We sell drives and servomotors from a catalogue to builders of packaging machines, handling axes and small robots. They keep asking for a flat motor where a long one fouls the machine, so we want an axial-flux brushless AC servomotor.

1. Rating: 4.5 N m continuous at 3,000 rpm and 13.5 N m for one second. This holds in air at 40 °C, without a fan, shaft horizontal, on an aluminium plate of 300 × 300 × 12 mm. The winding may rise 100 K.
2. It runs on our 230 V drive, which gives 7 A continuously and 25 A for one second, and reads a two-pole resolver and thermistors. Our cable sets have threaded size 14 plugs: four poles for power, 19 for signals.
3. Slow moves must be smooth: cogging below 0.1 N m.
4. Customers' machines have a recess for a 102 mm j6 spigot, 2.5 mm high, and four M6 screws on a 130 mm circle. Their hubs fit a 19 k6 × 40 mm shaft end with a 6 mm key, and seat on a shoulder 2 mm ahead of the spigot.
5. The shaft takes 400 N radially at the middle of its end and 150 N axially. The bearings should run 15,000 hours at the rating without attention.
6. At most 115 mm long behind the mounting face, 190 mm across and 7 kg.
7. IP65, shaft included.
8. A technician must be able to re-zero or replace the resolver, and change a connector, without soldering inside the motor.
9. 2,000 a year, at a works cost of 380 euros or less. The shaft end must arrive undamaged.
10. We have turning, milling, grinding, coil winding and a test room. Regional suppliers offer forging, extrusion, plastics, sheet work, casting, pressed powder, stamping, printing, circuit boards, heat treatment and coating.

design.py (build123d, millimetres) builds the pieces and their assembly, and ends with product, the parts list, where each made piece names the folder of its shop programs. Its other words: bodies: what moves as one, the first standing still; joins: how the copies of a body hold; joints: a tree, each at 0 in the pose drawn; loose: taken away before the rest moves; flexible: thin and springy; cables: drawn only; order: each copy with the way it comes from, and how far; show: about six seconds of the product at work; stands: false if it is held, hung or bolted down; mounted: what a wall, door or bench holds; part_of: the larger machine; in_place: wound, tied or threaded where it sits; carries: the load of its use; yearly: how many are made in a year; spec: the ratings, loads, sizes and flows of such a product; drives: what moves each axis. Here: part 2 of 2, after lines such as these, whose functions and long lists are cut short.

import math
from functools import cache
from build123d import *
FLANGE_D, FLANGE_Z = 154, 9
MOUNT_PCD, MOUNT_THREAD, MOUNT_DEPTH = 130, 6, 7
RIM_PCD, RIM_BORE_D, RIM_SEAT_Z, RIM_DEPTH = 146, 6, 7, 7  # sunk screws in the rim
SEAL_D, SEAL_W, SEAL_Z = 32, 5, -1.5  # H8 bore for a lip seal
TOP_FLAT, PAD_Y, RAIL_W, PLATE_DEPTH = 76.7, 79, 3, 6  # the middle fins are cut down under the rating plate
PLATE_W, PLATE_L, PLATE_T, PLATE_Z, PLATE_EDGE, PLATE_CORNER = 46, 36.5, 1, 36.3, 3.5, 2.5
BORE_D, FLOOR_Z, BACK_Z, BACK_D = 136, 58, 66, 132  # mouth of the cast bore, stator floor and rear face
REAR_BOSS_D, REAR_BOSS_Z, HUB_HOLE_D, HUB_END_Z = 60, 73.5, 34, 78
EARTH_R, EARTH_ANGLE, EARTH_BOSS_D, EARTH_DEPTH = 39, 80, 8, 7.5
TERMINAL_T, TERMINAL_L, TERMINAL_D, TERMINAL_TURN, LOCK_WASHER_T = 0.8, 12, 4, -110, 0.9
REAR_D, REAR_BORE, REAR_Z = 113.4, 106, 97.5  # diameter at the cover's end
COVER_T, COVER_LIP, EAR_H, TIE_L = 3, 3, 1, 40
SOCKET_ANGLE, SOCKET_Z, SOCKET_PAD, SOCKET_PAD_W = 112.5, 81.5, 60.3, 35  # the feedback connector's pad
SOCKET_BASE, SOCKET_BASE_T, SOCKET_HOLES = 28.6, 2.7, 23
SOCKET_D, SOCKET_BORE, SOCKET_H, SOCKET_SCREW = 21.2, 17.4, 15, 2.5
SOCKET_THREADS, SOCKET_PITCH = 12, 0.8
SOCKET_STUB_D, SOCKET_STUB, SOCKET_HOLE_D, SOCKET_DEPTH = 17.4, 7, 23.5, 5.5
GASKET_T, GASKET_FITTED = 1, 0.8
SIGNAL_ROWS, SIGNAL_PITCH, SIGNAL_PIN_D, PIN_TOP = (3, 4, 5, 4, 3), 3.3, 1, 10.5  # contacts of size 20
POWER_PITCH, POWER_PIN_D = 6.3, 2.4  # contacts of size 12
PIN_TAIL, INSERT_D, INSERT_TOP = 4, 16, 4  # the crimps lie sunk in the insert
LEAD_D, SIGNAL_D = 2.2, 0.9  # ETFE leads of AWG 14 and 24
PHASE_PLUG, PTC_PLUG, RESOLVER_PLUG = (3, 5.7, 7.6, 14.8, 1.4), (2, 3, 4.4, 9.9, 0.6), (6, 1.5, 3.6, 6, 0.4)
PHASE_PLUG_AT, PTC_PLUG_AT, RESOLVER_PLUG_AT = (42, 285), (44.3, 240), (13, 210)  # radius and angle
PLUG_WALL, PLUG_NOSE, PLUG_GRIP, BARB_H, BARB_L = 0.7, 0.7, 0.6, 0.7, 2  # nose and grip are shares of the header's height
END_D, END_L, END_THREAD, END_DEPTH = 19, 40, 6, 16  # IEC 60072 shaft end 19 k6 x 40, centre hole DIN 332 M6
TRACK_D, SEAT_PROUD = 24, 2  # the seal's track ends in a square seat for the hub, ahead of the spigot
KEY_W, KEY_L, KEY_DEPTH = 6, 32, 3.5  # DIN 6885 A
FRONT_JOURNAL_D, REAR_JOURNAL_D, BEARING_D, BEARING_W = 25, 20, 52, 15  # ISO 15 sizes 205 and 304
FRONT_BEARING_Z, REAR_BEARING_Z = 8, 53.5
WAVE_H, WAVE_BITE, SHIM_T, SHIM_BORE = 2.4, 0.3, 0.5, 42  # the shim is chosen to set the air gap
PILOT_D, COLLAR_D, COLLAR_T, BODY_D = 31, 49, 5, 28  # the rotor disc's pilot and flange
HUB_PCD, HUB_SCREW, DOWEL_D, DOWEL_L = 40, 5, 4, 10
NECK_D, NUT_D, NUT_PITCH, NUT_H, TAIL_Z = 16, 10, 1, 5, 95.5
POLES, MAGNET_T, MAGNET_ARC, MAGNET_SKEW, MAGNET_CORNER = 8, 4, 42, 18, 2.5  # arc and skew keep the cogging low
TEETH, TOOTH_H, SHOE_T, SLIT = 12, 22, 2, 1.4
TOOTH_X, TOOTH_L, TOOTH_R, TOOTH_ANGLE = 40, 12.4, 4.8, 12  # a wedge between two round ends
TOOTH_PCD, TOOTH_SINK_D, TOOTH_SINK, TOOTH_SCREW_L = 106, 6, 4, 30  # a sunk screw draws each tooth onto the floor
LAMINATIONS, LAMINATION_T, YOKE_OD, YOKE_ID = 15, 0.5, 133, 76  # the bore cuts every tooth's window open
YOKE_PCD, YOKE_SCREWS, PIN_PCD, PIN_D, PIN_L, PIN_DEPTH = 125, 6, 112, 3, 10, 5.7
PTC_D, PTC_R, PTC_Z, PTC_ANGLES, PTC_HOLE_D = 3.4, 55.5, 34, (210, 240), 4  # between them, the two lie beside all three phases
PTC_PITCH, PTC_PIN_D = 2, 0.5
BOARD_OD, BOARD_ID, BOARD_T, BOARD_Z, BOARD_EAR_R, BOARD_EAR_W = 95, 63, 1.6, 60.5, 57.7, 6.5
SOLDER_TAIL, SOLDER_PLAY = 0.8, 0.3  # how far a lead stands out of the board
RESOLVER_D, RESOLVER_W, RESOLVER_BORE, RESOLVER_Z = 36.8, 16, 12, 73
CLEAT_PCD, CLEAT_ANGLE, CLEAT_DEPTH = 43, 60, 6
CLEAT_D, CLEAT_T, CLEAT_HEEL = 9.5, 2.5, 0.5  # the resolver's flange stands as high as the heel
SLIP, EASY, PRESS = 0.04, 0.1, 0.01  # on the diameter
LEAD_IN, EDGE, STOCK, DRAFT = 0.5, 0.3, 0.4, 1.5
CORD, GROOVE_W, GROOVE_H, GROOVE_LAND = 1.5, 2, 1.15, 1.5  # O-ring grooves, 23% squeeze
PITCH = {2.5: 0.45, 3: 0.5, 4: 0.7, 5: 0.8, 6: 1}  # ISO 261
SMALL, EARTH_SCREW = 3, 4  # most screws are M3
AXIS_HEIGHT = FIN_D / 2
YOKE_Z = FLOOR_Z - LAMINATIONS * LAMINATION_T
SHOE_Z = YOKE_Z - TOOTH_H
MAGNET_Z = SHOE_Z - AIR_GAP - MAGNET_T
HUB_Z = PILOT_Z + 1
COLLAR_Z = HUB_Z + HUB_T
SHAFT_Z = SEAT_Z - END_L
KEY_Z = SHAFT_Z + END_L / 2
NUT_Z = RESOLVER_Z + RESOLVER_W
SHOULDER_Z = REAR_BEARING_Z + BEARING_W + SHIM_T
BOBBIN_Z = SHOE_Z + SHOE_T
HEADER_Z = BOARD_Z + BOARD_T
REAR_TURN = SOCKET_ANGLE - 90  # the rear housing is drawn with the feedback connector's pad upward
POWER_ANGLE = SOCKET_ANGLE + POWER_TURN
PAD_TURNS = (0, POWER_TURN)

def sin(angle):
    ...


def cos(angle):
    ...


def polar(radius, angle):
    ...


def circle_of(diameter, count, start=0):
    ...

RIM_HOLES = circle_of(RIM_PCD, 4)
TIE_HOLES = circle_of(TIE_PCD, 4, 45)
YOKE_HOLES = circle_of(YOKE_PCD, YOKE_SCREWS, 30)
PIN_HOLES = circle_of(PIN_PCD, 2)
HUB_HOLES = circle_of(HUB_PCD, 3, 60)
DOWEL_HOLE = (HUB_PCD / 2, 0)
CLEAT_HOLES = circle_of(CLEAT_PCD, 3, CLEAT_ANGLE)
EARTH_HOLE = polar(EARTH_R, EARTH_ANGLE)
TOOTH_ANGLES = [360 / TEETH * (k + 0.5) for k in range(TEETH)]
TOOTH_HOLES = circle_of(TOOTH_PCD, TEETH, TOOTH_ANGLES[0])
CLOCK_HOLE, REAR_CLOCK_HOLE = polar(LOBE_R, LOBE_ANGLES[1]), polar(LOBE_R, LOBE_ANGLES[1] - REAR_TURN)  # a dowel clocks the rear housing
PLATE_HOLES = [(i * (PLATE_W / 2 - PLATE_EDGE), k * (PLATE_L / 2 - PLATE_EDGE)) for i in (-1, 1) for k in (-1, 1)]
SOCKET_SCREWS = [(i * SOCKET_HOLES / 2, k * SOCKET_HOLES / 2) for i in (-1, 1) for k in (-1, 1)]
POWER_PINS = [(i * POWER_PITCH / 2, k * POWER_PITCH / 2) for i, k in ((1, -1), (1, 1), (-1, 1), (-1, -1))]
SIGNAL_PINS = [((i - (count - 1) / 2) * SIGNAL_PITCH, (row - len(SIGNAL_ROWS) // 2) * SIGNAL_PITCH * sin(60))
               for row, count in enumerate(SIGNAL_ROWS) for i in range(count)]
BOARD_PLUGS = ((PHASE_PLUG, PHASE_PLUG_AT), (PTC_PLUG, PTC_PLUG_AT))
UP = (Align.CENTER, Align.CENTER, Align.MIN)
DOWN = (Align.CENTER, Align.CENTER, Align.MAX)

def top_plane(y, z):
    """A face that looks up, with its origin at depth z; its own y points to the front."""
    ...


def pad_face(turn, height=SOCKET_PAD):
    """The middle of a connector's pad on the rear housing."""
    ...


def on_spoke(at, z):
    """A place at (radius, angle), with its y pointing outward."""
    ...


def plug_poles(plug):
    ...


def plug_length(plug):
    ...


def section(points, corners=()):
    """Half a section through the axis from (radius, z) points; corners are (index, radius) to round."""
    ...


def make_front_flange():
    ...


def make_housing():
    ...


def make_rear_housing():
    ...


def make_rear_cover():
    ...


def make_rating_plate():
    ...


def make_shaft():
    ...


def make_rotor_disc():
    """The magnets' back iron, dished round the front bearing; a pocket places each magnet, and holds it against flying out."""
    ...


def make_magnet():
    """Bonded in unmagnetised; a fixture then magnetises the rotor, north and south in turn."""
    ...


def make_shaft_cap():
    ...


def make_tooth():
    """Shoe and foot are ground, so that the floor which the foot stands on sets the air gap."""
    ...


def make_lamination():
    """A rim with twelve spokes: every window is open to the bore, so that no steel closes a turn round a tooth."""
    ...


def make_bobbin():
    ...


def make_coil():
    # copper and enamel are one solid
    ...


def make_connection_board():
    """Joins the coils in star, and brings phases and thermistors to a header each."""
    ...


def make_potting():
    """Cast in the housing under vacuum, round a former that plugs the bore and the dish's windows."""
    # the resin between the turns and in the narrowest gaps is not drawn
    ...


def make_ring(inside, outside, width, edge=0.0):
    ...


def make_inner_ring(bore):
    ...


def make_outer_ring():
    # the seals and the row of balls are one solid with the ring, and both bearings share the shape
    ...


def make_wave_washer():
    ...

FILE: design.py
def make_lip_seal():
    # as fitted: the oversize of its case and of its lip is left out
    r, w = TRACK_D / 2, SEAL_W
    h = SEAL_D / 2 - r
    case = [(0.93, 0), (1, 0.1), (1, 0.9), (0.93, 1), (0.76, 1), (0.72, 0.95), (0.72, 0.28)]
    lip = [(0.3, 0.28), (0.25, 0.42), (0.3, 0.56), (0.4, 0.6), (0.4, 0.74), (0.36, 0.88), (0.23, 0.95), (0, 0.72), (0.205, 0.28), (0.22, 0)]
    with BuildPart() as seal:
        revolve(section([(r + a * h, b * w) for a, b in case] + [(r + a * w, b * w) for a, b in lip]), Axis.Z)
    return seal.part


def make_o_ring(bore):
    with BuildPart() as ring:
        Torus((bore + CORD) / 2, CORD / 2)
    return ring.part


def make_key():
    with BuildPart() as key:
        with BuildSketch():
            SlotOverall(KEY_L, KEY_W)
        extrude(amount=KEY_W)
        chamfer(key.edges().group_by(Axis.Z)[0] + key.edges().group_by(Axis.Z)[-1], 0.3)
    return key.part


def make_dowel(diameter, length):
    with BuildPart() as dowel:
        Cylinder(diameter / 2, length, align=UP)
        chamfer(dowel.edges().filter_by(GeomType.CIRCLE), diameter / 10)
    return dowel.part


def make_cap_screw(size, length, low=False):
    """ISO 4762, or with the low head of DIN 7984."""
    head, high, key = (5.5, 2, 2) if low else {3: (5.5, 3, 2.5), 5: (8.5, 5, 4)}[size]
    with BuildPart() as screw:
        Cylinder(head / 2, high, align=UP)
        Cylinder(size / 2, length, align=DOWN)
        chamfer([screw.edges().sort_by(Axis.Z)[k] for k in (0, -1)], size / 10)
        with BuildSketch(Plane.XY.offset(high)):
            RegularPolygon(key / 2, 6, major_radius=False)
        extrude(amount=-0.55 * high, mode=Mode.SUBTRACT)
    return screw.part


def make_button_screw(size, length):
    """ISO 7380."""
    head, high, key = 1.88 * size, 0.55 * size, 0.6 * size
    with BuildPart() as screw:
        Cylinder(head / 2, high, align=UP)
        fillet(screw.edges().sort_by(Axis.Z)[-1], 0.85 * high)
        Cylinder(size / 2, length, align=DOWN)
        with BuildSketch(Plane.XY.offset(high)):
            RegularPolygon(key / 2, 6, major_radius=False)
        extrude(amount=-0.6 * high, mode=Mode.SUBTRACT)
    return screw.part


def make_pan_screw(size, length):
    """ISO 7045."""
    head, high = {3: (5.6, 2.4), 4: (8, 3.1)}[size]
    with BuildPart() as screw:
        Cylinder(head / 2, high, align=UP)
        fillet(screw.edges().sort_by(Axis.Z)[-1], high / 2)
        Cylinder(size / 2, length, align=DOWN)
        chamfer(screw.edges().sort_by(Axis.Z)[0], size / 10)
        with Locations((0, 0, high)):
            Box(size, size / 4, high, mode=Mode.SUBTRACT)
            Box(size / 4, size, high, mode=Mode.SUBTRACT)
    return screw.part


def make_resolver_nut():
    """ISO 4035."""
    with BuildPart() as nut:
        with BuildSketch():
            RegularPolygon(8, 6, major_radius=False)
            Circle(NUT_D / 2, mode=Mode.SUBTRACT)
        extrude(amount=NUT_H)
    return nut.part


def make_resolver_stator():
    """A can with a servo groove for the cleats."""
    r, seat = RESOLVER_D / 2, HUB_END_Z + CLEAT_HEEL - RESOLVER_Z
    with BuildPart() as stator:
        revolve(section([
            (10.5, 0), (r - 0.3, 0), (r, 0.3), (r, seat), (r - 1.8, seat), (r - 1.8, seat + 5.5), (r - 0.6, seat + 5.5),
            (r - 0.6, RESOLVER_W), (10.5, RESOLVER_W)]), Axis.Z)
    return stator.part


def make_cleat():
    """It stands on its heel, so that the screw draws its toe onto the resolver's flange."""
    with BuildPart() as cleat:
        add(make_ring(SMALL + 0.2, CLEAT_D, CLEAT_HEEL + CLEAT_T))
        with Locations((CLEAT_D / 4, 0, 0)):
            Box(CLEAT_D, CLEAT_D, CLEAT_HEEL, align=(Align.MAX, Align.CENTER, Align.MIN), mode=Mode.SUBTRACT)
    return cleat.part


def make_lock_washer():
    """DIN 127 B, pressed flat."""
    with BuildPart() as washer:
        add(make_ring(4.1, 7.6, LOCK_WASHER_T))
        with Locations(Location((3.8, 0, LOCK_WASHER_T / 2), (30, 0, 0))):
            Box(3.8, 0.3, 4 * LOCK_WASHER_T, mode=Mode.SUBTRACT)
    return washer.part


def make_resolver_rotor():
    with BuildPart() as rotor:
        add(make_ring(RESOLVER_BORE, NECK_D, RESOLVER_W))
        with Locations((0, 0, 1)):
            add(make_ring(NECK_D, 20.4, RESOLVER_W - 2))
    return rotor.part


def make_thermistor():
    """The bead and its leads in their sleeve, standing on the board."""
    with BuildPart() as sensor:
        Cylinder(PTC_D / 2, BOARD_Z - PTC_Z, align=DOWN)
        fillet(sensor.edges().sort_by(Axis.Z)[0], 1)
        with GridLocations(PTC_PITCH, 1, 2, 1):
            Cylinder(PTC_PIN_D / 2, BOARD_T + SOLDER_TAIL, align=UP)
    return sensor.part


def make_earth_terminal():
    with BuildPart() as terminal:
        with BuildSketch():
            Circle(4)
            Rectangle(6.8, 2.8, align=(Align.MIN, Align.CENTER))
            Circle(2.15, mode=Mode.SUBTRACT)
        extrude(amount=TERMINAL_T)
        with BuildSketch(Plane.YZ.offset(6.2)), Locations((0, TERMINAL_D / 2)):
            Circle(TERMINAL_D / 2)
            Circle(LEAD_D / 2 + 0.05, mode=Mode.SUBTRACT)
        extrude(amount=TERMINAL_L - 6.2)
    return terminal.part


def plug_nose(plug, less=0.0):
    """The outline of a header's mouth; two cut corners key it."""
    with BuildSketch() as nose:
        Rectangle(plug_length(plug) - 2 * PLUG_WALL - less, plug[2] - 2 * PLUG_WALL - less)
        chamfer(nose.vertices().group_by(Axis.Y)[-1], plug[2] / 6)
    return nose.sketch


def latch_width(plug):
    return plug_length(plug) / 3


def pin_top(plug):
    return plug[3] * (1 - PLUG_NOSE / 3)


def make_header_pin(plug, tail=BOARD_T + SOLDER_TAIL):
    # the plug's crimped socket is not drawn, and its lead ends on the pin
    with BuildPart() as pin:
        with Locations((0, 0, -tail)):
            Cylinder(plug[4] / 2, tail + pin_top(plug), align=UP)
    return pin.part


def make_header(plug):
    """A shroud with a barb for the plug's latch."""
    width, height, pin = plug[2:]
    side, catch, nose = -width / 2, height - BARB_L - LEAD_IN, PLUG_NOSE * height
    with BuildPart() as header:
        Box(plug_length(plug), width, height, align=UP)
        with BuildSketch(Plane.XY.offset(height)):
            add(plug_nose(plug))
        extrude(amount=-nose, mode=Mode.SUBTRACT)
        with BuildSketch(Plane.YZ):
            Polygon((side, catch), (side, catch + BARB_L), (side - BARB_H, catch + EDGE), (side - BARB_H, catch), align=None)
        extrude(amount=latch_width(plug) / 2, both=True)
        with Locations(*plug_poles(plug)):
            Cylinder(pin / 2, height, align=UP, mode=Mode.SUBTRACT)
    return header.part


def make_plug(plug, lead):
    """Drawn in its header's frame: nose, grip, and a latch that rocks on a web when its end is pressed."""
    width, height, pin = plug[2:]
    side, catch, top = -width / 2, height - BARB_L - LEAD_IN - 0.05, height * (1 + PLUG_GRIP)
    arm, web = side - BARB_H - EASY, height * (1 + PLUG_GRIP / 2)
    with BuildPart() as housing:
        with BuildSketch(Plane.XY.offset(height)):
            add(plug_nose(plug, EASY))
        extrude(amount=EASY - PLUG_NOSE * height)
        chamfer(housing.edges().group_by(Axis.Z)[0], EDGE)
        with Locations((0, 0, height)):
            Box(plug_length(plug), width, top - height, align=UP)
        with BuildSketch(Plane.YZ):
            Polygon((side, web), (side, web + PLUG_WALL), (arm, web + PLUG_WALL), (arm, top), (arm - PLUG_WALL, top), (arm - PLUG_WALL, catch - 1.2),
                    (arm, catch - 1.2), (side - 2 * EASY, catch - EDGE), (side - 2 * EASY, catch), (arm, catch), (arm, web), align=None)
        extrude(amount=latch_width(plug) / 2, both=True)
        with Locations(*plug_poles(plug)):
            Cylinder((pin + SLIP) / 2, top, align=UP, mode=Mode.SUBTRACT)
        with Locations((0, 0, pin_top(plug))), Locations(*plug_poles(plug)):
            Cylinder((lead + EASY) / 2, top, align=UP, mode=Mode.SUBTRACT)
    return housing.part


def socket_base(hole):
    with BuildSketch() as base:
        RectangleRounded(SOCKET_BASE, SOCKET_BASE, 2)
        Circle(hole / 2, mode=Mode.SUBTRACT)
        with Locations(*SOCKET_SCREWS):
            Circle(SOCKET_SCREW / 2 + 0.2, mode=Mode.SUBTRACT)
    return base.sketch


def make_socket_gasket():
    with BuildPart() as gasket:
        extrude(socket_base(SOCKET_HOLE_D), amount=GASKET_T)
    return gasket.part


def make_socket_shell():
    bore = SOCKET_BORE / 2
    with BuildPart() as shell:
        extrude(socket_base(SOCKET_BORE), amount=SOCKET_BASE_T)
        root = (SOCKET_D - SOCKET_PITCH) / 2  # the coupling thread as rings
        crests = [(SOCKET_D / 2 if k % 2 else root, SOCKET_H - SOCKET_PITCH / 2 * k) for k in range(2 * SOCKET_THREADS + 1)]
        revolve(section([(bore, SOCKET_H), *crests, (root, 0), (SOCKET_STUB_D / 2, 0), (SOCKET_STUB_D / 2, -SOCKET_STUB),
                         (INSERT_D / 2, -SOCKET_STUB), (INSERT_D / 2, INSERT_TOP), (bore, INSERT_TOP)]), Axis.Z)
        with Locations((0, -bore, INSERT_TOP)):  # polarising key
            Box(1.4, 1.8, SOCKET_H - INSERT_TOP - 0.5, align=UP)
    return shell.part


def make_socket_insert(pins, diameter):
    """Each contact has a cavity of its own, which runs straight through at the contact's diameter."""
    with BuildPart() as insert:
        with BuildSketch(Plane.XY.offset(-SOCKET_STUB)):
            Circle(INSERT_D / 2)
            with Locations(*pins):
                Circle(diameter / 2, mode=Mode.SUBTRACT)
        extrude(amount=SOCKET_STUB + INSERT_TOP)
    return insert.part


def make_contact(diameter):
    with BuildPart() as contact:
        Cylinder(diameter / 2, PIN_TOP, align=UP)
        fillet(contact.edges().sort_by(Axis.Z)[-1], 0.4 * diameter)
        Cylinder(diameter / 2, PIN_TAIL, align=DOWN)
    return contact.part


# ---------------------------------------------------------------- assembly

MOTOR = Plane((0, 0, AXIS_HEIGHT), x_dir=(-1, 0, 0), z_dir=(0, 1, 0)).location
REAR = MOTOR * Rot(0, 0, REAR_TURN)
SOCKET, POWER_SOCKET = SOCKETS = [REAR * pad_face(turn, SOCKET_PAD + GASKET_FITTED) for turn in PAD_TURNS]
PHASE_HEADER, PTC_HEADER = (MOTOR * on_spoke(at, HEADER_Z) for _, at in BOARD_PLUGS)
RESOLVER_HEADER = MOTOR * on_spoke(RESOLVER_PLUG_AT, NUT_Z + RESOLVER_PLUG[2] / 2) * Rot(-90, 0, 0)
PLATE = MOTOR * top_plane(PAD_Y, PLATE_Z).location
TERMINAL = MOTOR * Location((*EARTH_HOLE, HUB_END_Z), (0, 0, EARTH_ANGLE + TERMINAL_TURN))
FROM_FRONT = Rot(180, 0, 0)


def at_depth(z, place=(0, 0)):
    return MOTOR * Pos(*place, z)


def on_tooth(angle, z):
    return MOTOR * Rot(0, 0, angle) * Pos(TOOTH_X, 0, z)


if __name__ == "__main__":
    tooth, bobbin, coil, lamination, magnet = make_tooth(), make_bobbin(), make_coil(), make_lamination(), make_magnet()
    short_screw, rim_screw, tie_screw = make_pan_screw(SMALL, 6), make_pan_screw(SMALL, 8), make_cap_screw(SMALL, TIE_L, low=True)
    yoke_screw, cleat_screw, hub_screw = make_cap_screw(SMALL, 12), make_cap_screw(SMALL, 8), make_cap_screw(HUB_SCREW, 10)
    stator_pin, cleat, rear_o_ring = make_dowel(PIN_D, PIN_L), make_cleat(), make_o_ring(103)
    thermistor, power_contact, signal_contact = make_thermistor(), make_contact(POWER_PIN_D), make_contact(SIGNAL_PIN_D)
    socket_screw, socket_gasket, tooth_screw = make_button_screw(SOCKET_SCREW, 8), make_socket_gasket(), make_cap_screw(SMALL, TOOTH_SCREW_L)
    phase_pin, ptc_pin, resolver_pin = make_header_pin(PHASE_PLUG), make_header_pin(PTC_PLUG), make_header_pin(RESOLVER_PLUG, tail=0)
    assembly = Compound(children=[
        MOTOR * make_housing(),  # Housing-1
        MOTOR * make_front_flange(),  # Front flange-1
        REAR * make_rear_housing(),  # Rear housing-1
        MOTOR * make_rear_cover(),  # Rear cover-1
        PLATE * make_rating_plate(),  # Rating plate-1
        MOTOR * make_shaft(),  # Shaft-1
        MOTOR * make_rotor_disc(),  # Rotor disc-1
        *[at_depth(MAGNET_Z) * Rot(0, 0, 360 * k / POLES) * magnet for k in range(POLES)],  # Magnet
        MOTOR * make_shaft_cap(),  # Shaft cap-1
        *[at_depth(YOKE_Z + k * LAMINATION_T) * lamination for k in range(LAMINATIONS)],  # Lamination
        *[on_tooth(angle, SHOE_Z) * tooth for angle in TOOTH_ANGLES],  # Tooth
        *[on_tooth(angle, BOBBIN_Z) * bobbin for angle in TOOTH_ANGLES],  # Bobbin
        *[on_tooth(angle, BOBBIN_Z) * coil for angle in TOOTH_ANGLES],  # Coil
        at_depth(BOARD_Z) * make_connection_board(),  # Connection board-1
        *[MOTOR * on_spoke((PTC_R, angle), BOARD_Z) * thermistor for angle in PTC_ANGLES],  # Thermistor
        PHASE_HEADER * make_header(PHASE_PLUG),  # Phase header-1
        *[PHASE_HEADER * Pos(*place) * phase_pin for place in plug_poles(PHASE_PLUG)],  # Phase pin
        PHASE_HEADER * make_plug(PHASE_PLUG, LEAD_D),  # Phase plug-1
        PTC_HEADER * make_header(PTC_PLUG),  # Thermistor header-1
        *[PTC_HEADER * Pos(*place) * ptc_pin for place in plug_poles(PTC_PLUG)],  # Thermistor pin
        PTC_HEADER * make_plug(PTC_PLUG, SIGNAL_D),  # Thermistor plug-1
        MOTOR * make_potting(),  # Potting-1
        *[at_depth(SHOE_Z + TOOTH_SINK, place) * FROM_FRONT * tooth_screw for place in TOOTH_HOLES],  # Tooth screw
        at_depth(BACK_Z - PIN_L / 2, CLOCK_HOLE) * make_dowel(PIN_D, PIN_L),  # Housing pin-1
        *[at_depth(FLOOR_Z - PIN_L / 2, place) * stator_pin for place in PIN_HOLES],  # Stator pin
        *[at_depth(YOKE_Z, place) * FROM_FRONT * yoke_screw for place in YOKE_HOLES],  # Stator screw
        at_depth(HUB_Z, DOWEL_HOLE) * make_dowel(DOWEL_D, DOWEL_L),  # Rotor dowel-1
        *[at_depth(COLLAR_Z + COLLAR_T, place) * hub_screw for place in HUB_HOLES],  # Rotor screw
        MOTOR * top_plane(END_D / 2 - KEY_DEPTH, KEY_Z).location * Rot(0, 0, 90) * make_key(),  # Key-1
        at_depth(FRONT_BEARING_Z) * make_inner_ring(FRONT_JOURNAL_D),  # Front bearing inner ring-1
        at_depth(FRONT_BEARING_Z) * make_outer_ring(),  # Front bearing outer ring-1
        at_depth(REAR_BEARING_Z) * make_inner_ring(REAR_JOURNAL_D),  # Rear bearing inner ring-1
        at_depth(REAR_BEARING_Z) * make_outer_ring(),  # Rear bearing outer ring-1
        at_depth(FRONT_BEARING_Z - WAVE_H - WAVE_BITE) * make_wave_washer(),  # Wave washer-1
        at_depth(SHOULDER_Z - SHIM_T) * make_ring(SHIM_BORE, BEARING_D - 0.2, SHIM_T),  # Gap shim-1
        at_depth(SEAL_Z) * make_lip_seal(),  # Shaft seal-1
        at_depth(FLANGE_Z + GROOVE_LAND + GROOVE_W / 2) * make_o_ring(134),  # Flange O-ring-1
        *[at_depth(z) * rear_o_ring for z in (BACK_Z + GROOVE_LAND + GROOVE_W / 2, REAR_Z - GROOVE_LAND - GROOVE_W / 2)],  # Rear O-ring
        *[at_depth(RIM_SEAT_Z, place) * FROM_FRONT * rim_screw for place in RIM_HOLES],  # Flange screw
        at_depth(RESOLVER_Z) * make_resolver_stator(),  # Resolver stator-1
        at_depth(RESOLVER_Z) * make_resolver_rotor(),  # Resolver rotor-1
        RESOLVER_HEADER * make_header(RESOLVER_PLUG),  # Resolver header-1
        *[RESOLVER_HEADER * Pos(*place) * resolver_pin for place in plug_poles(RESOLVER_PLUG)],  # Resolver pin
        RESOLVER_HEADER * make_plug(RESOLVER_PLUG, SIGNAL_D),  # Resolver plug-1
        at_depth(NUT_Z) * make_resolver_nut(),  # Resolver nut-1
        *[at_depth(HUB_END_Z, place) * Rot(0, 0, CLEAT_ANGLE + 120 * k) * cleat for k, place in enumerate(CLEAT_HOLES)],  # Resolver cleat
        *[at_depth(HUB_END_Z + CLEAT_HEEL + CLEAT_T, place) * cleat_screw for place in CLEAT_HOLES],  # Cleat screw
        TERMINAL * make_earth_terminal(),  # Earth terminal-1
        TERMINAL * Pos(0, 0, TERMINAL_T) * make_lock_washer(),  # Earth washer-1
        TERMINAL * Pos(0, 0, TERMINAL_T + LOCK_WASHER_T) * make_pan_screw(EARTH_SCREW, 8),  # Earth screw-1
        *[socket * Pos(0, 0, -(GASKET_T + GASKET_FITTED) / 2) * socket_gasket for socket in SOCKETS],  # Connector gasket
        SOCKET * make_socket_shell(),  # Connector shell-1
        SOCKET * make_socket_insert(SIGNAL_PINS, SIGNAL_PIN_D),  # Connector insert-1
        *[SOCKET * Pos(*place) * signal_contact for place in SIGNAL_PINS],  # Signal contact
        POWER_SOCKET * make_socket_shell(),  # Power shell-1
        POWER_SOCKET * make_socket_insert(POWER_PINS, POWER_PIN_D),  # Power insert-1
        *[POWER_SOCKET * Pos(*place) * power_contact for place in POWER_PINS],  # Power contact
        *[socket * Pos(*place, SOCKET_BASE_T) * socket_screw for socket in SOCKETS for place in SOCKET_SCREWS],  # Connector screw
        *[at_depth(REAR_Z + COVER_T + EAR_H, place) * tie_screw for place in TIE_HOLES],  # Cover screw
        *[PLATE * Pos(*place, PLATE_T) * short_screw for place in PLATE_HOLES],  # Plate screw
    ])


def names(piece, count):
    return [f"{piece}-{k + 1}" for k in range(count)]


def world(x, y, z):
    return list((MOTOR * Pos(x, y, z)).position)


def heading(x, y, z):
    return [-x, z, y]


def outward(angle):
    return heading(*polar(1, angle), 0)


def waypoint(angle, radial, across, z, way):
    """A cable's point and its direction (radial, across, z), both taken along the spoke at that angle."""
    at, to = Vector(radial, across, z).rotate(Axis.Z, angle), Vector(way).normalized().rotate(Axis.Z, angle)
    return ["frame", world(*at), heading(*to)]


def along(place, x, y, z, way):
    """A cable's point and its direction, both in the frame of a plug, connector or terminal."""
    at = (place * Pos(x, y, z)).position
    return ["frame", list(at), list((place * Pos(Vector(x, y, z) + way)).position - at)]


def out_of_plug(header, plug, pole):
    return [along(header, *plug_poles(plug)[pole], z, (0, 0, 1)) for z in (pin_top(plug), plug[3] * (1 + PLUG_GRIP))]


def round_hub(start, end, radius, z, end_z):
    """Points round the resolver, from one angle and depth to another."""
    steps, way = math.ceil(abs(end - start) / 25), math.copysign(1, end - start)
    slope = (end_z - z) * 90 / (radius * abs(end - start))
    return [waypoint(start + (end - start) * k / steps, radius, 0, z + (end_z - z) * (1 - cos(180 * k / steps)) / 2, (0, way, slope * sin(180 * k / steps)))
            for k in range(steps + 1)]


def into_contact(socket, pin):
    return [along(socket, *pin, -depth, (0, 0, 1)) for depth in (SOCKET_STUB + 1, PIN_TAIL)]


def phase_lead(pole, radius):
    """From the phase plug over a bow, in a lane of its own round the resolver, to the power connector."""
    pin, bend = POWER_PINS[pole], 4 * LEAD_D
    top = HEADER_Z + PHASE_PLUG[3] * (1 + PLUG_GRIP) + bend
    start = PHASE_PLUG_AT[1] - 360 + math.degrees((1.2 * bend - plug_poles(PHASE_PLUG)[pole][0]) / PHASE_PLUG_AT[0])
    return [*out_of_plug(PHASE_HEADER, PHASE_PLUG, pole), *round_hub(start, POWER_ANGLE - 25, radius, top, SOCKET_Z - pin[1]), *into_contact(POWER_SOCKET, pin)]


def thermistor_lead(pole):
    pin, radius = SIGNAL_PINS[2 * pole - 3], PTC_PLUG_AT[0] + 1 - 2 * pole
    return [*out_of_plug(PTC_HEADER, PTC_PLUG, pole), *round_hub(PTC_PLUG_AT[1] - 12, SOCKET_ANGLE + 18, radius, SOCKET_Z + 2 - pole, SOCKET_Z - pin[1]),
            *into_contact(SOCKET, pin)]


def resolver_lead(pole, contact):
    """A quarter turn of slack lets the resolver be turned to its zero."""
    pin, radius = SIGNAL_PINS[contact], 39 - 1.5 * pole
    return [*out_of_plug(RESOLVER_HEADER, RESOLVER_PLUG, pole),
            *round_hub(RESOLVER_PLUG_AT[1] - 25, SOCKET_ANGLE + 25, radius, NUT_Z + RESOLVER_PLUG[2] / 2, SOCKET_Z - pin[1]), *into_contact(SOCKET, pin)]


def wire(diameter, colour, *runs):
    return {"d": diameter, "finish": colour, "through": [point for run in runs for point in run]}


FRONT, BACK, TOP = [0, -1, 0], [0, 1, 0], [0, 0, 1]
CONNECTORS = [(SOCKET_ANGLE, ["Connector shell-1", "Connector insert-1", *names("Signal contact", len(SIGNAL_PINS))]),
              (POWER_ANGLE, ["Power shell-1", "Power insert-1", *names("Power contact", len(POWER_PINS))])]
HEADER_PINS = names("Phase pin", PHASE_PLUG[0]) + names("Thermistor pin", PTC_PLUG[0])
RECEPTACLE = "threaded box receptacle, shell size 14, keyed, 19 crimp contacts size 20, 7.5 A, 125 C"
POWER_RECEPTACLE = "threaded box receptacle, shell size 14, keyed, 4 crimp contacts size 12, 23 A, 600 V, 125 C"
POWER_HEADER = "keyed board header, 3 poles, 5.7 pitch, 26 A, 600 V, 125 C"
SIGNAL_HEADER = "keyed board header, 2 poles, 3 pitch, 5 A, 125 C"
RESOLVER = "frameless resolver size 15, 2 poles, 7 V 10 kHz, ratio 0.5, with a keyed 6-pole header"
FRONT_BEARING = "sealed deep groove ball bearing 6205 C3, 25 x 52 x 15, C 14.8 kN, FKM seals, polyurea grease, 150 C"
THRUST_BEARING = "sealed angular contact ball bearing 7304 B, 20 x 52 x 15, C 19 kN, FKM seals, PFPE grease, 150 C"

product = {
    "name": "Axial-flux brushless AC servomotor",
    "yearly": 2000,
    "pieces": {
        "Housing": {"folder": "housing", "material": "aluminium A380", "finish": "black paint"},
        "Front flange": {"folder": "front_flange", "material": "steel C45", "finish": "blackened steel"},
        "Rear housing": {"folder": "rear_housing", "material": "aluminium A380", "finish": "black paint"},
        "Rear cover": {"folder": "rear_cover", "material": "aluminium A380", "finish": "black paint"},
        "Rating plate": {"folder": "rating_plate", "material": "aluminium 5052-H32", "finish": "aluminium"},
        "Shaft": {"folder": "shaft", "material": "steel C45", "finish": "bright steel"},
        "Rotor disc": {"folder": "rotor_disc", "material": "mild steel S235", "finish": "zinc steel"},
        "Shaft cap": {"folder": "shaft_cap", "material": "LDPE", "finish": "#ebc22f plastic", "flexible": True},
        "Lamination": {"folder": "lamination", "material": "electrical steel M400-50A", "finish": "steel"},
        "Tooth": {"folder": "tooth", "material": "sintered steel", "finish": "steel"},
        "Bobbin": {"folder": "bobbin", "material": "PPS-GF40", "finish": "#e6dfc8 plastic"},
        "Coil": {"folder": "coil", "material": "copper", "finish": "copper"},
        "Connection board": {"folder": "connection_board", "material": "FR4", "finish": "green plastic"},
        "Magnet": {"bought": "NdFeB N35UH sector magnet 120 x 70 x 4, 42 degrees, skewed, 180 C, unmagnetised", "material": "NdFeB", "finish": "nickel", "grams": 25.9},
        "Thermistor": {"bought": "PTC thermistor 150 C, DIN 44081, in a double sleeve for reinforced insulation, 4 kV", "material": "ceramic", "finish": "black plastic", "grams": 0.5},
        "Potting": {"bought": "two-part epoxy potting compound, 1.3 W/m K, class H", "material": "epoxy resin", "finish": "#7a2f24 plastic", "grams": 240},
        "Phase header": {"bought": POWER_HEADER, "material": "PA6-GF30 V0", "finish": "black plastic", "grams": 1.6},
        "Phase pin": {"bought": POWER_HEADER, "material": "copper", "finish": "tin", "grams": 0.2},
        "Phase plug": {"bought": "keyed latching crimp plug, 3 poles, 5.7 pitch, 26 A, 600 V, 125 C", "material": "PA6 V0", "finish": "#e8e4d8 plastic", "grams": 3},
        "Thermistor header": {"bought": SIGNAL_HEADER, "material": "PA6-GF30 V0", "finish": "black plastic", "grams": 0.35},
        "Thermistor pin": {"bought": SIGNAL_HEADER, "material": "brass", "finish": "tin", "grams": 0.025},
        "Thermistor plug": {"bought": "keyed latching crimp plug, 2 poles, 3 pitch, 5 A, 125 C", "material": "PA6 V0", "finish": "#e8e4d8 plastic", "grams": 0.5},
        "Resolver plug": {"bought": "keyed latching crimp plug, 6 poles, 1.5 pitch, 1 A, 125 C", "material": "PA6 V0", "finish": "#e8e4d8 plastic", "grams": 0.3},
        "Tooth screw": {"bought": f"ISO4762 M3x{TOOTH_SCREW_L}", "material": "stainless steel 304", "finish": "bright steel"},  # A2-70, which carries no flux
        "Housing pin": {"bought": f"ISO2338 {PIN_D}x{PIN_L}"},
        "Stator pin": {"bought": f"ISO2338 {PIN_D}x{PIN_L}"},
        "Stator screw": {"bought": "ISO4762 M3x12"},
        "Rotor dowel": {"bought": f"ISO2338 {DOWEL_D}x{DOWEL_L}"},
        "Rotor screw": {"bought": "ISO4762 M5x10"},
        "Key": {"bought": "parallel key DIN6885 A 6 x 6 x 32, steel C45", "material": "steel C45", "finish": "bright steel", "grams": 8.68},
        "Front bearing inner ring": {"bought": FRONT_BEARING, "material": "bearing steel 100Cr6", "finish": "bright steel", "grams": 40},
        "Front bearing outer ring": {"bought": FRONT_BEARING, "material": "bearing steel 100Cr6", "finish": "bright steel", "grams": 90},
        "Rear bearing inner ring": {"bought": THRUST_BEARING, "material": "bearing steel 100Cr6", "finish": "bright steel", "grams": 50},
        "Rear bearing outer ring": {"bought": THRUST_BEARING, "material": "bearing steel 100Cr6", "finish": "bright steel", "grams": 95},
        "Wave washer": {"bought": "wave spring washer for bearing 6205, 51.6 x 43.5 x 0.6, 4.8 high, 100 N at 2.4", "material": "spring steel", "finish": "bright steel", "grams": 2.85, "flexible": True},
        "Gap shim": {"bought": "shim ring 42 x 52 x 0.5, steel, DIN 988", "material": "steel strip, cold rolled", "finish": "steel", "grams": 2.8},
        "Shaft seal": {"bought": "rotary shaft seal 24 x 32 x 5, type A, FKM", "material": "rubber FKM", "finish": "black rubber", "grams": 4},
        "Flange O-ring": {"bought": "ORING 134x1.5", "material": "rubber FKM"},
        "Rear O-ring": {"bought": "ORING 103x1.5", "material": "rubber FKM"},
        "Flange screw": {"bought": "ISO7045 M3x8"},
        "Resolver stator": {"bought": RESOLVER, "material": "laminated steel and copper", "finish": "steel", "grams": 65},
        "Resolver rotor": {"bought": RESOLVER, "material": "laminated steel and copper", "finish": "steel", "grams": 23},
        "Resolver header": {"bought": RESOLVER, "material": "PA6-GF30 V0", "finish": "black plastic", "grams": 0.3},
        "Resolver pin": {"bought": RESOLVER, "material": "brass", "finish": "tin", "grams": 0.005},
        "Resolver nut": {"bought": "ISO4035 M10x1"},
        "Resolver cleat": {"bought": "servo mount cleat 9.5 x 2.5 with a heel of 0.5, hole 3.2, stainless", "material": "stainless steel 304", "finish": "bright steel", "grams": 1.3},
        "Cleat screw": {"bought": "ISO4762 M3x8"},
        "Earth terminal": {"bought": "crimp ring terminal M4, bare, 1.5-2.5 mm2", "material": "copper, tinned", "finish": "tin", "grams": 0.8},
        "Earth washer": {"bought": "spring lock washer M4, DIN 127 B, 4.1 x 7.6 x 0.9", "material": "zinc steel", "finish": "zinc steel", "grams": 0.186},
        "Earth screw": {"bought": "ISO7045 M4x8"},
        "Connector gasket": {"bought": "flange gasket for shell size 14, 1 thick", "material": "rubber FKM", "finish": "black rubber", "grams": 0.7},
        "Connector shell": {"bought": RECEPTACLE, "material": "aluminium", "finish": "#8a6c32 paint", "grams": 10},
        "Connector insert": {"bought": RECEPTACLE, "material": "neoprene", "finish": "black plastic", "grams": 3},
        "Power shell": {"bought": POWER_RECEPTACLE, "material": "aluminium", "finish": "#8a6c32 paint", "grams": 10},
        "Power insert": {"bought": POWER_RECEPTACLE, "material": "neoprene", "finish": "black plastic", "grams": 3},
        "Power contact": {"bought": POWER_RECEPTACLE, "material": "brass", "finish": "silver", "grams": 0.55},
        "Signal contact": {"bought": RECEPTACLE, "material": "brass", "finish": "silver", "grams": 0.1},
        "Connector screw": {"bought": "ISO7380 M2.5x8", "finish": "zinc steel"},

        "Cover screw": {"bought": "low head socket cap screw DIN 7984 M3 x 40, zinc plated", "material": "zinc steel", "finish": "zinc steel", "grams": 2.3,
                        "threads": [{"male": True, "d": SMALL, "pitch": PITCH[SMALL], "from": [0, 0, 12 - TIE_L], "to": [0, 0, -TIE_L]}]},
        "Plate screw": {"bought": "ISO7045 M3x6"},
    },
    "bodies": {
        "frame": ["Housing-1"],
        "rotor": ["Shaft-1", "Rotor disc-1", *names("Magnet", POLES), "Rotor dowel-1", *names("Rotor screw", 3), "Key-1",
                  "Front bearing inner ring-1", "Rear bearing inner ring-1", "Resolver rotor-1", "Resolver nut-1"],
        "cap": ["Shaft cap-1"],
    },
    # Glue is a 180 C epoxy; the laminations are baked together by their varnish, as a stack gauged to 7.5 +-0.25.
    # The standing screws have thread locker too, and the stator lies on thermal paste; neither is listed
    "joins": [
        *[[f"Lamination-{k}", f"Lamination-{k + 1}", "glue"] for k in range(1, LAMINATIONS)],
        *[[tooth, "Lamination-1", "glue"] for tooth in names("Tooth", TEETH)],  # bonded to the whole stack
        *[[f"Bobbin-{k + 1}", f"Tooth-{k + 1}", "glue"] for k in range(TEETH)],
        *[[f"Coil-{k + 1}", f"Bobbin-{k + 1}", "linked"] for k in range(TEETH)],
        *[[part, "Connection board-1", "solder"] for part in (*names("Coil", TEETH), *names("Thermistor", 2), *HEADER_PINS)],
        *[[f"{part} plug-1", f"{part} header-1", "snap"] for part in ("Phase", "Thermistor", "Resolver")],
        *[[magnet, "Rotor disc-1", "glue"] for magnet in names("Magnet", POLES)],
        *[[pin, "Housing-1", "press"] for pin in (*names("Stator pin", 2), "Housing pin-1")],
        *[["Potting-1", part, "glue"] for part in ("Housing-1", "Lamination-1", "Connection board-1")],
        ["Resolver nut-1", "Shaft-1", "glue"],  # thread locker, as the shaft turns both ways
        *[[screw, "Rotor disc-1", "glue"] for screw in names("Rotor screw", 3)],  # thread locker
        ["Rotor dowel-1", "Shaft-1", "press"],
        ["Key-1", "Shaft-1", "press"],
        ["Front bearing inner ring-1", "Shaft-1", "press"],
        ["Rear bearing inner ring-1", "Shaft-1", "press"],
        ["Shaft seal-1", "Front flange-1", "press"],
    ],
    "joints": [
        {"name": "shaft", "type": "hinge", "on": "frame", "moves": "rotor", "at": world(0, 0, 0), "axis": FRONT},
        {"name": "cap", "type": "slide", "on": "rotor", "moves": "cap", "at": world(0, 0, SHAFT_Z), "axis": FRONT, "range": [0, END_L + 15], "loose": True},
    ],
    "drives": [{"joint": "shaft", "by": ["Coil-1", "Magnet-1"], "rated": 4.5, "peak": 13.5, "speed": 18000, "brake": False}],
    # Rear bearing: the magnets pull with 1.7 kN cold and 1.4 kN hot. With the wave washer and both shaft loads,
    #   L10 at 3,000 rpm is 21,000 h running idle and 27,000 h hot. The front bearing carries 930 N, for 22,000 h.
    # Supply: an outside servo drive on 230 V AC (bus 320 V DC), which has the fuses, the current limit and the stop circuit.
    # Motor: phases U, V, W in star, 0.61 ohm each when cold; hot, 0.85 N m/A, and 175 V between lines at rated load and speed.
    #   5.7 A rated and, as the teeth saturate, 22 A for one second at peak torque: three 23 A contacts of the power connector,
    #   2.1 mm2 leads, the 26 A phase plug, and the board, which joins four coils a quarter turn apart to each phase.
    #   The rating is for at most 100 K of rise on an aluminium plate of 300 x 300 x 12 mm: 170 W of loss warm the housing by 68 K,
    #   and each potted coil sheds 7.1 W through 3 K/W, which with the teeth's heat makes 93 K.
    # Insulation: enamel, bobbins and potting, which fills every creepage path. Mains and signals share no connector, plug or window,
    #   the thermistors are double-sleeved, and their copper on the board lies 6 mm from all that is live.
    # Earth: the power connector's fourth contact, by a 2.1 mm2 lead to the earth screw; the other shells join it by their bare faces.
    # Resolver: excitation 7 V, 10 kHz, 50 mA from the drive, sine and cosine back to it, on six contacts of the feedback connector.
    # Thermistors: two in series on the drive's trip input, 2.5 V, 1 mA, on two more of its contacts. No brake or fan.
    # All leads are crimped to their contacts, plugs and terminal on the bench, and go in with their connector.
    "cables": [
        *[wire(LEAD_D, f"{colour} plastic", phase_lead(pole, radius)) for pole, (colour, radius) in enumerate((("red", 43), ("white", 40), ("black", 37)))],
        wire(LEAD_D, "green plastic", [along(TERMINAL, x, 0, TERMINAL_D / 2, (1, 0, 0)) for x in (TERMINAL_L - 4, TERMINAL_L + 2)], into_contact(POWER_SOCKET, POWER_PINS[3])),
        *[wire(SIGNAL_D, "blue plastic", thermistor_lead(pole)) for pole in range(2)],
        *[wire(SIGNAL_D, f"{colour} plastic", resolver_lead(pole, contact))
          for pole, (colour, contact) in enumerate((("red", 0), ("white", 1), ("yellow", 2), ("blue", 3), ("orange", 4), ("black", 5)))],
    ],
    "order": [
        *[{"group": f"pole {k}", "steps": [
            {"put": [f"Bobbin-{k}"]},
            {"put": [f"Coil-{k}"], "in_place": "wound"},
            {"put": [f"Tooth-{k}"], "from": FRONT, "travel": 35},
        ]} for k in range(1, TEETH + 1)],
        {"group": "board", "steps": [
            {"put": ["Connection board-1"]},
            {"put": ["Phase header-1", "Thermistor header-1", *HEADER_PINS], "from": BACK, "travel": 10},
            {"put": names("Thermistor", 2), "from": FRONT, "travel": 10},
        ]},
        {"group": "stator", "steps": [  # bonded on a flat ring, so that the teeth's feet lie flush with the stack's back
            {"put": [f"Lamination-{LAMINATIONS}"]},
            *[{"put": [f"Lamination-{k}"], "from": FRONT, "travel": 10} for k in range(LAMINATIONS - 1, 0, -1)],
            *[{"put": [f"@pole {k}"], "from": FRONT, "travel": 40} for k in range(1, TEETH + 1)],
            {"put": ["@board"], "from": BACK, "travel": 35},
        ]},
        {"group": "rotor", "steps": [
            {"put": ["Shaft-1"]},
            {"put": ["Rotor dowel-1"], "from": FRONT, "travel": 80},
            {"put": ["Rotor disc-1"], "from": FRONT, "travel": 80},
            {"put": names("Rotor screw", 3), "from": BACK, "travel": 75},
            {"put": names("Magnet", POLES), "from": BACK, "travel": 75},  # then balanced to G2.5 by drilling the disc's front face, and magnetised
            {"put": ["Front bearing inner ring-1", "Front bearing outer ring-1"], "from": FRONT, "travel": 70},
            {"put": ["Rear bearing inner ring-1", "Rear bearing outer ring-1"], "from": BACK, "travel": 50},  # thrust face rearward
        ]},
        {"group": "front end", "steps": [
            {"put": ["Front flange-1"]},
            {"put": ["Shaft seal-1"], "from": FRONT, "travel": 15},
            {"put": ["Wave washer-1"], "from": BACK, "travel": 25},
            {"put": ["Flange O-ring-1"], "from": BACK, "travel": 20},
        ]},
        {"group": "rear end", "steps": [
            {"put": ["Rear housing-1"]},
            *[{"put": part, "from": outward(angle), "travel": 25} for k, (angle, connector) in enumerate(CONNECTORS)
              for part in ([f"Connector gasket-{k + 1}"], connector, names("Connector screw", 8)[4 * k:4 * k + 4])],
        ]},
        {"group": "lid", "steps": [
            {"put": ["Rear cover-1"]},
            {"put": ["Rear O-ring-2"], "from": FRONT, "travel": 10},
        ]},
        {"put": ["Housing-1"]},
        {"put": names("Stator pin", 2), "from": FRONT, "travel": 60},
        {"put": ["Housing pin-1"], "from": BACK, "travel": 20},
        {"put": ["@stator"], "from": FRONT, "travel": 75},
        {"put": names("Tooth screw", TEETH), "from": FRONT, "travel": 60},
        {"put": names("Stator screw", YOKE_SCREWS), "from": FRONT, "travel": 60},
        {"put": ["Potting-1"], "in_place": "poured"},
        {"put": ["Gap shim-1"], "from": FRONT, "travel": 65},  # chosen from two gauged heights: shoes over the shoulder, and magnets over the bearing
        {"put": ["@rotor"], "from": FRONT, "travel": 90},  # let down by a screw fixture, as the magnets pull with 1.7 kN
        {"put": ["@front end"], "from": FRONT, "travel": 70},
        {"put": names("Flange screw", 4), "from": FRONT, "travel": 20},
        {"put": ["Resolver stator-1", "Resolver rotor-1", "Resolver header-1", *names("Resolver pin", RESOLVER_PLUG[0])], "from": BACK, "travel": 30},
        {"put": ["Resolver nut-1"], "from": BACK, "travel": 15},
        *[{"put": [f"Resolver cleat-{k + 1}"], "from": heading(x, y, 0), "travel": 8} for k, (x, y) in enumerate(circle_of(2, 3, CLEAT_ANGLE))],
        {"put": names("Cleat screw", 3), "from": BACK, "travel": 25},
        {"put": ["Rear O-ring-1"], "from": BACK, "travel": 30},
        {"put": ["@rear end"], "from": BACK, "travel": 35},
        {"put": ["Earth terminal-1"], "from": BACK, "travel": 25},
        {"put": ["Earth washer-1"], "from": BACK, "travel": 25},
        {"put": ["Earth screw-1"], "from": BACK, "travel": 30},
        {"put": ["Phase plug-1", "Thermistor plug-1"], "from": BACK, "travel": 35},
        {"put": ["Resolver plug-1"], "path": [list(Vector(outward(RESOLVER_PLUG_AT[1])) * 8), [0, 12, 0]]},
        {"put": ["@lid"], "from": BACK, "travel": 15},
        {"put": names("Cover screw", 4), "from": BACK, "travel": 45},
        {"put": ["Rating plate-1"], "from": TOP, "travel": 15},
        {"put": names("Plate screw", 4), "from": TOP, "travel": 15},
        {"put": ["Key-1"], "from": TOP, "travel": 10},
        {"put": ["Shaft cap-1"], "from": FRONT, "travel": 45},
    ],
    "show": [
        {"move": {"cap": END_L + 15}, "seconds": 1},
        {"move": {"shaft": 90}, "seconds": 0.7},
        {"move": {"shaft": -180}, "seconds": 1},
        {"move": {"shaft": 1440}, "seconds": 3.5, "steady": True},
    ],
    "carries": [{"on": ["Shaft-1"], "newtons": 400}],
    "spec": {
        "grams": 6200,
        "volts": 230, "watts": 1400, "ip": 65,
        "mates": [["Front flange-1", f"PCD {MOUNT_PCD}"]],
        "loads": [{"on": "Shaft-1", "newtons": 400, "way": [0, 0, -1], "at": world(0, 0, KEY_Z)},
                  {"on": "Shaft-1", "newtons": 150, "way": BACK, "at": world(0, 0, SHAFT_Z)},
                  {"joint": "shaft", "newton_metres": 13.5}],
    },
    "stands": False,
    "mounted": ["Front flange-1"],
    "part_of": "servo axis of a robot or machine",
}
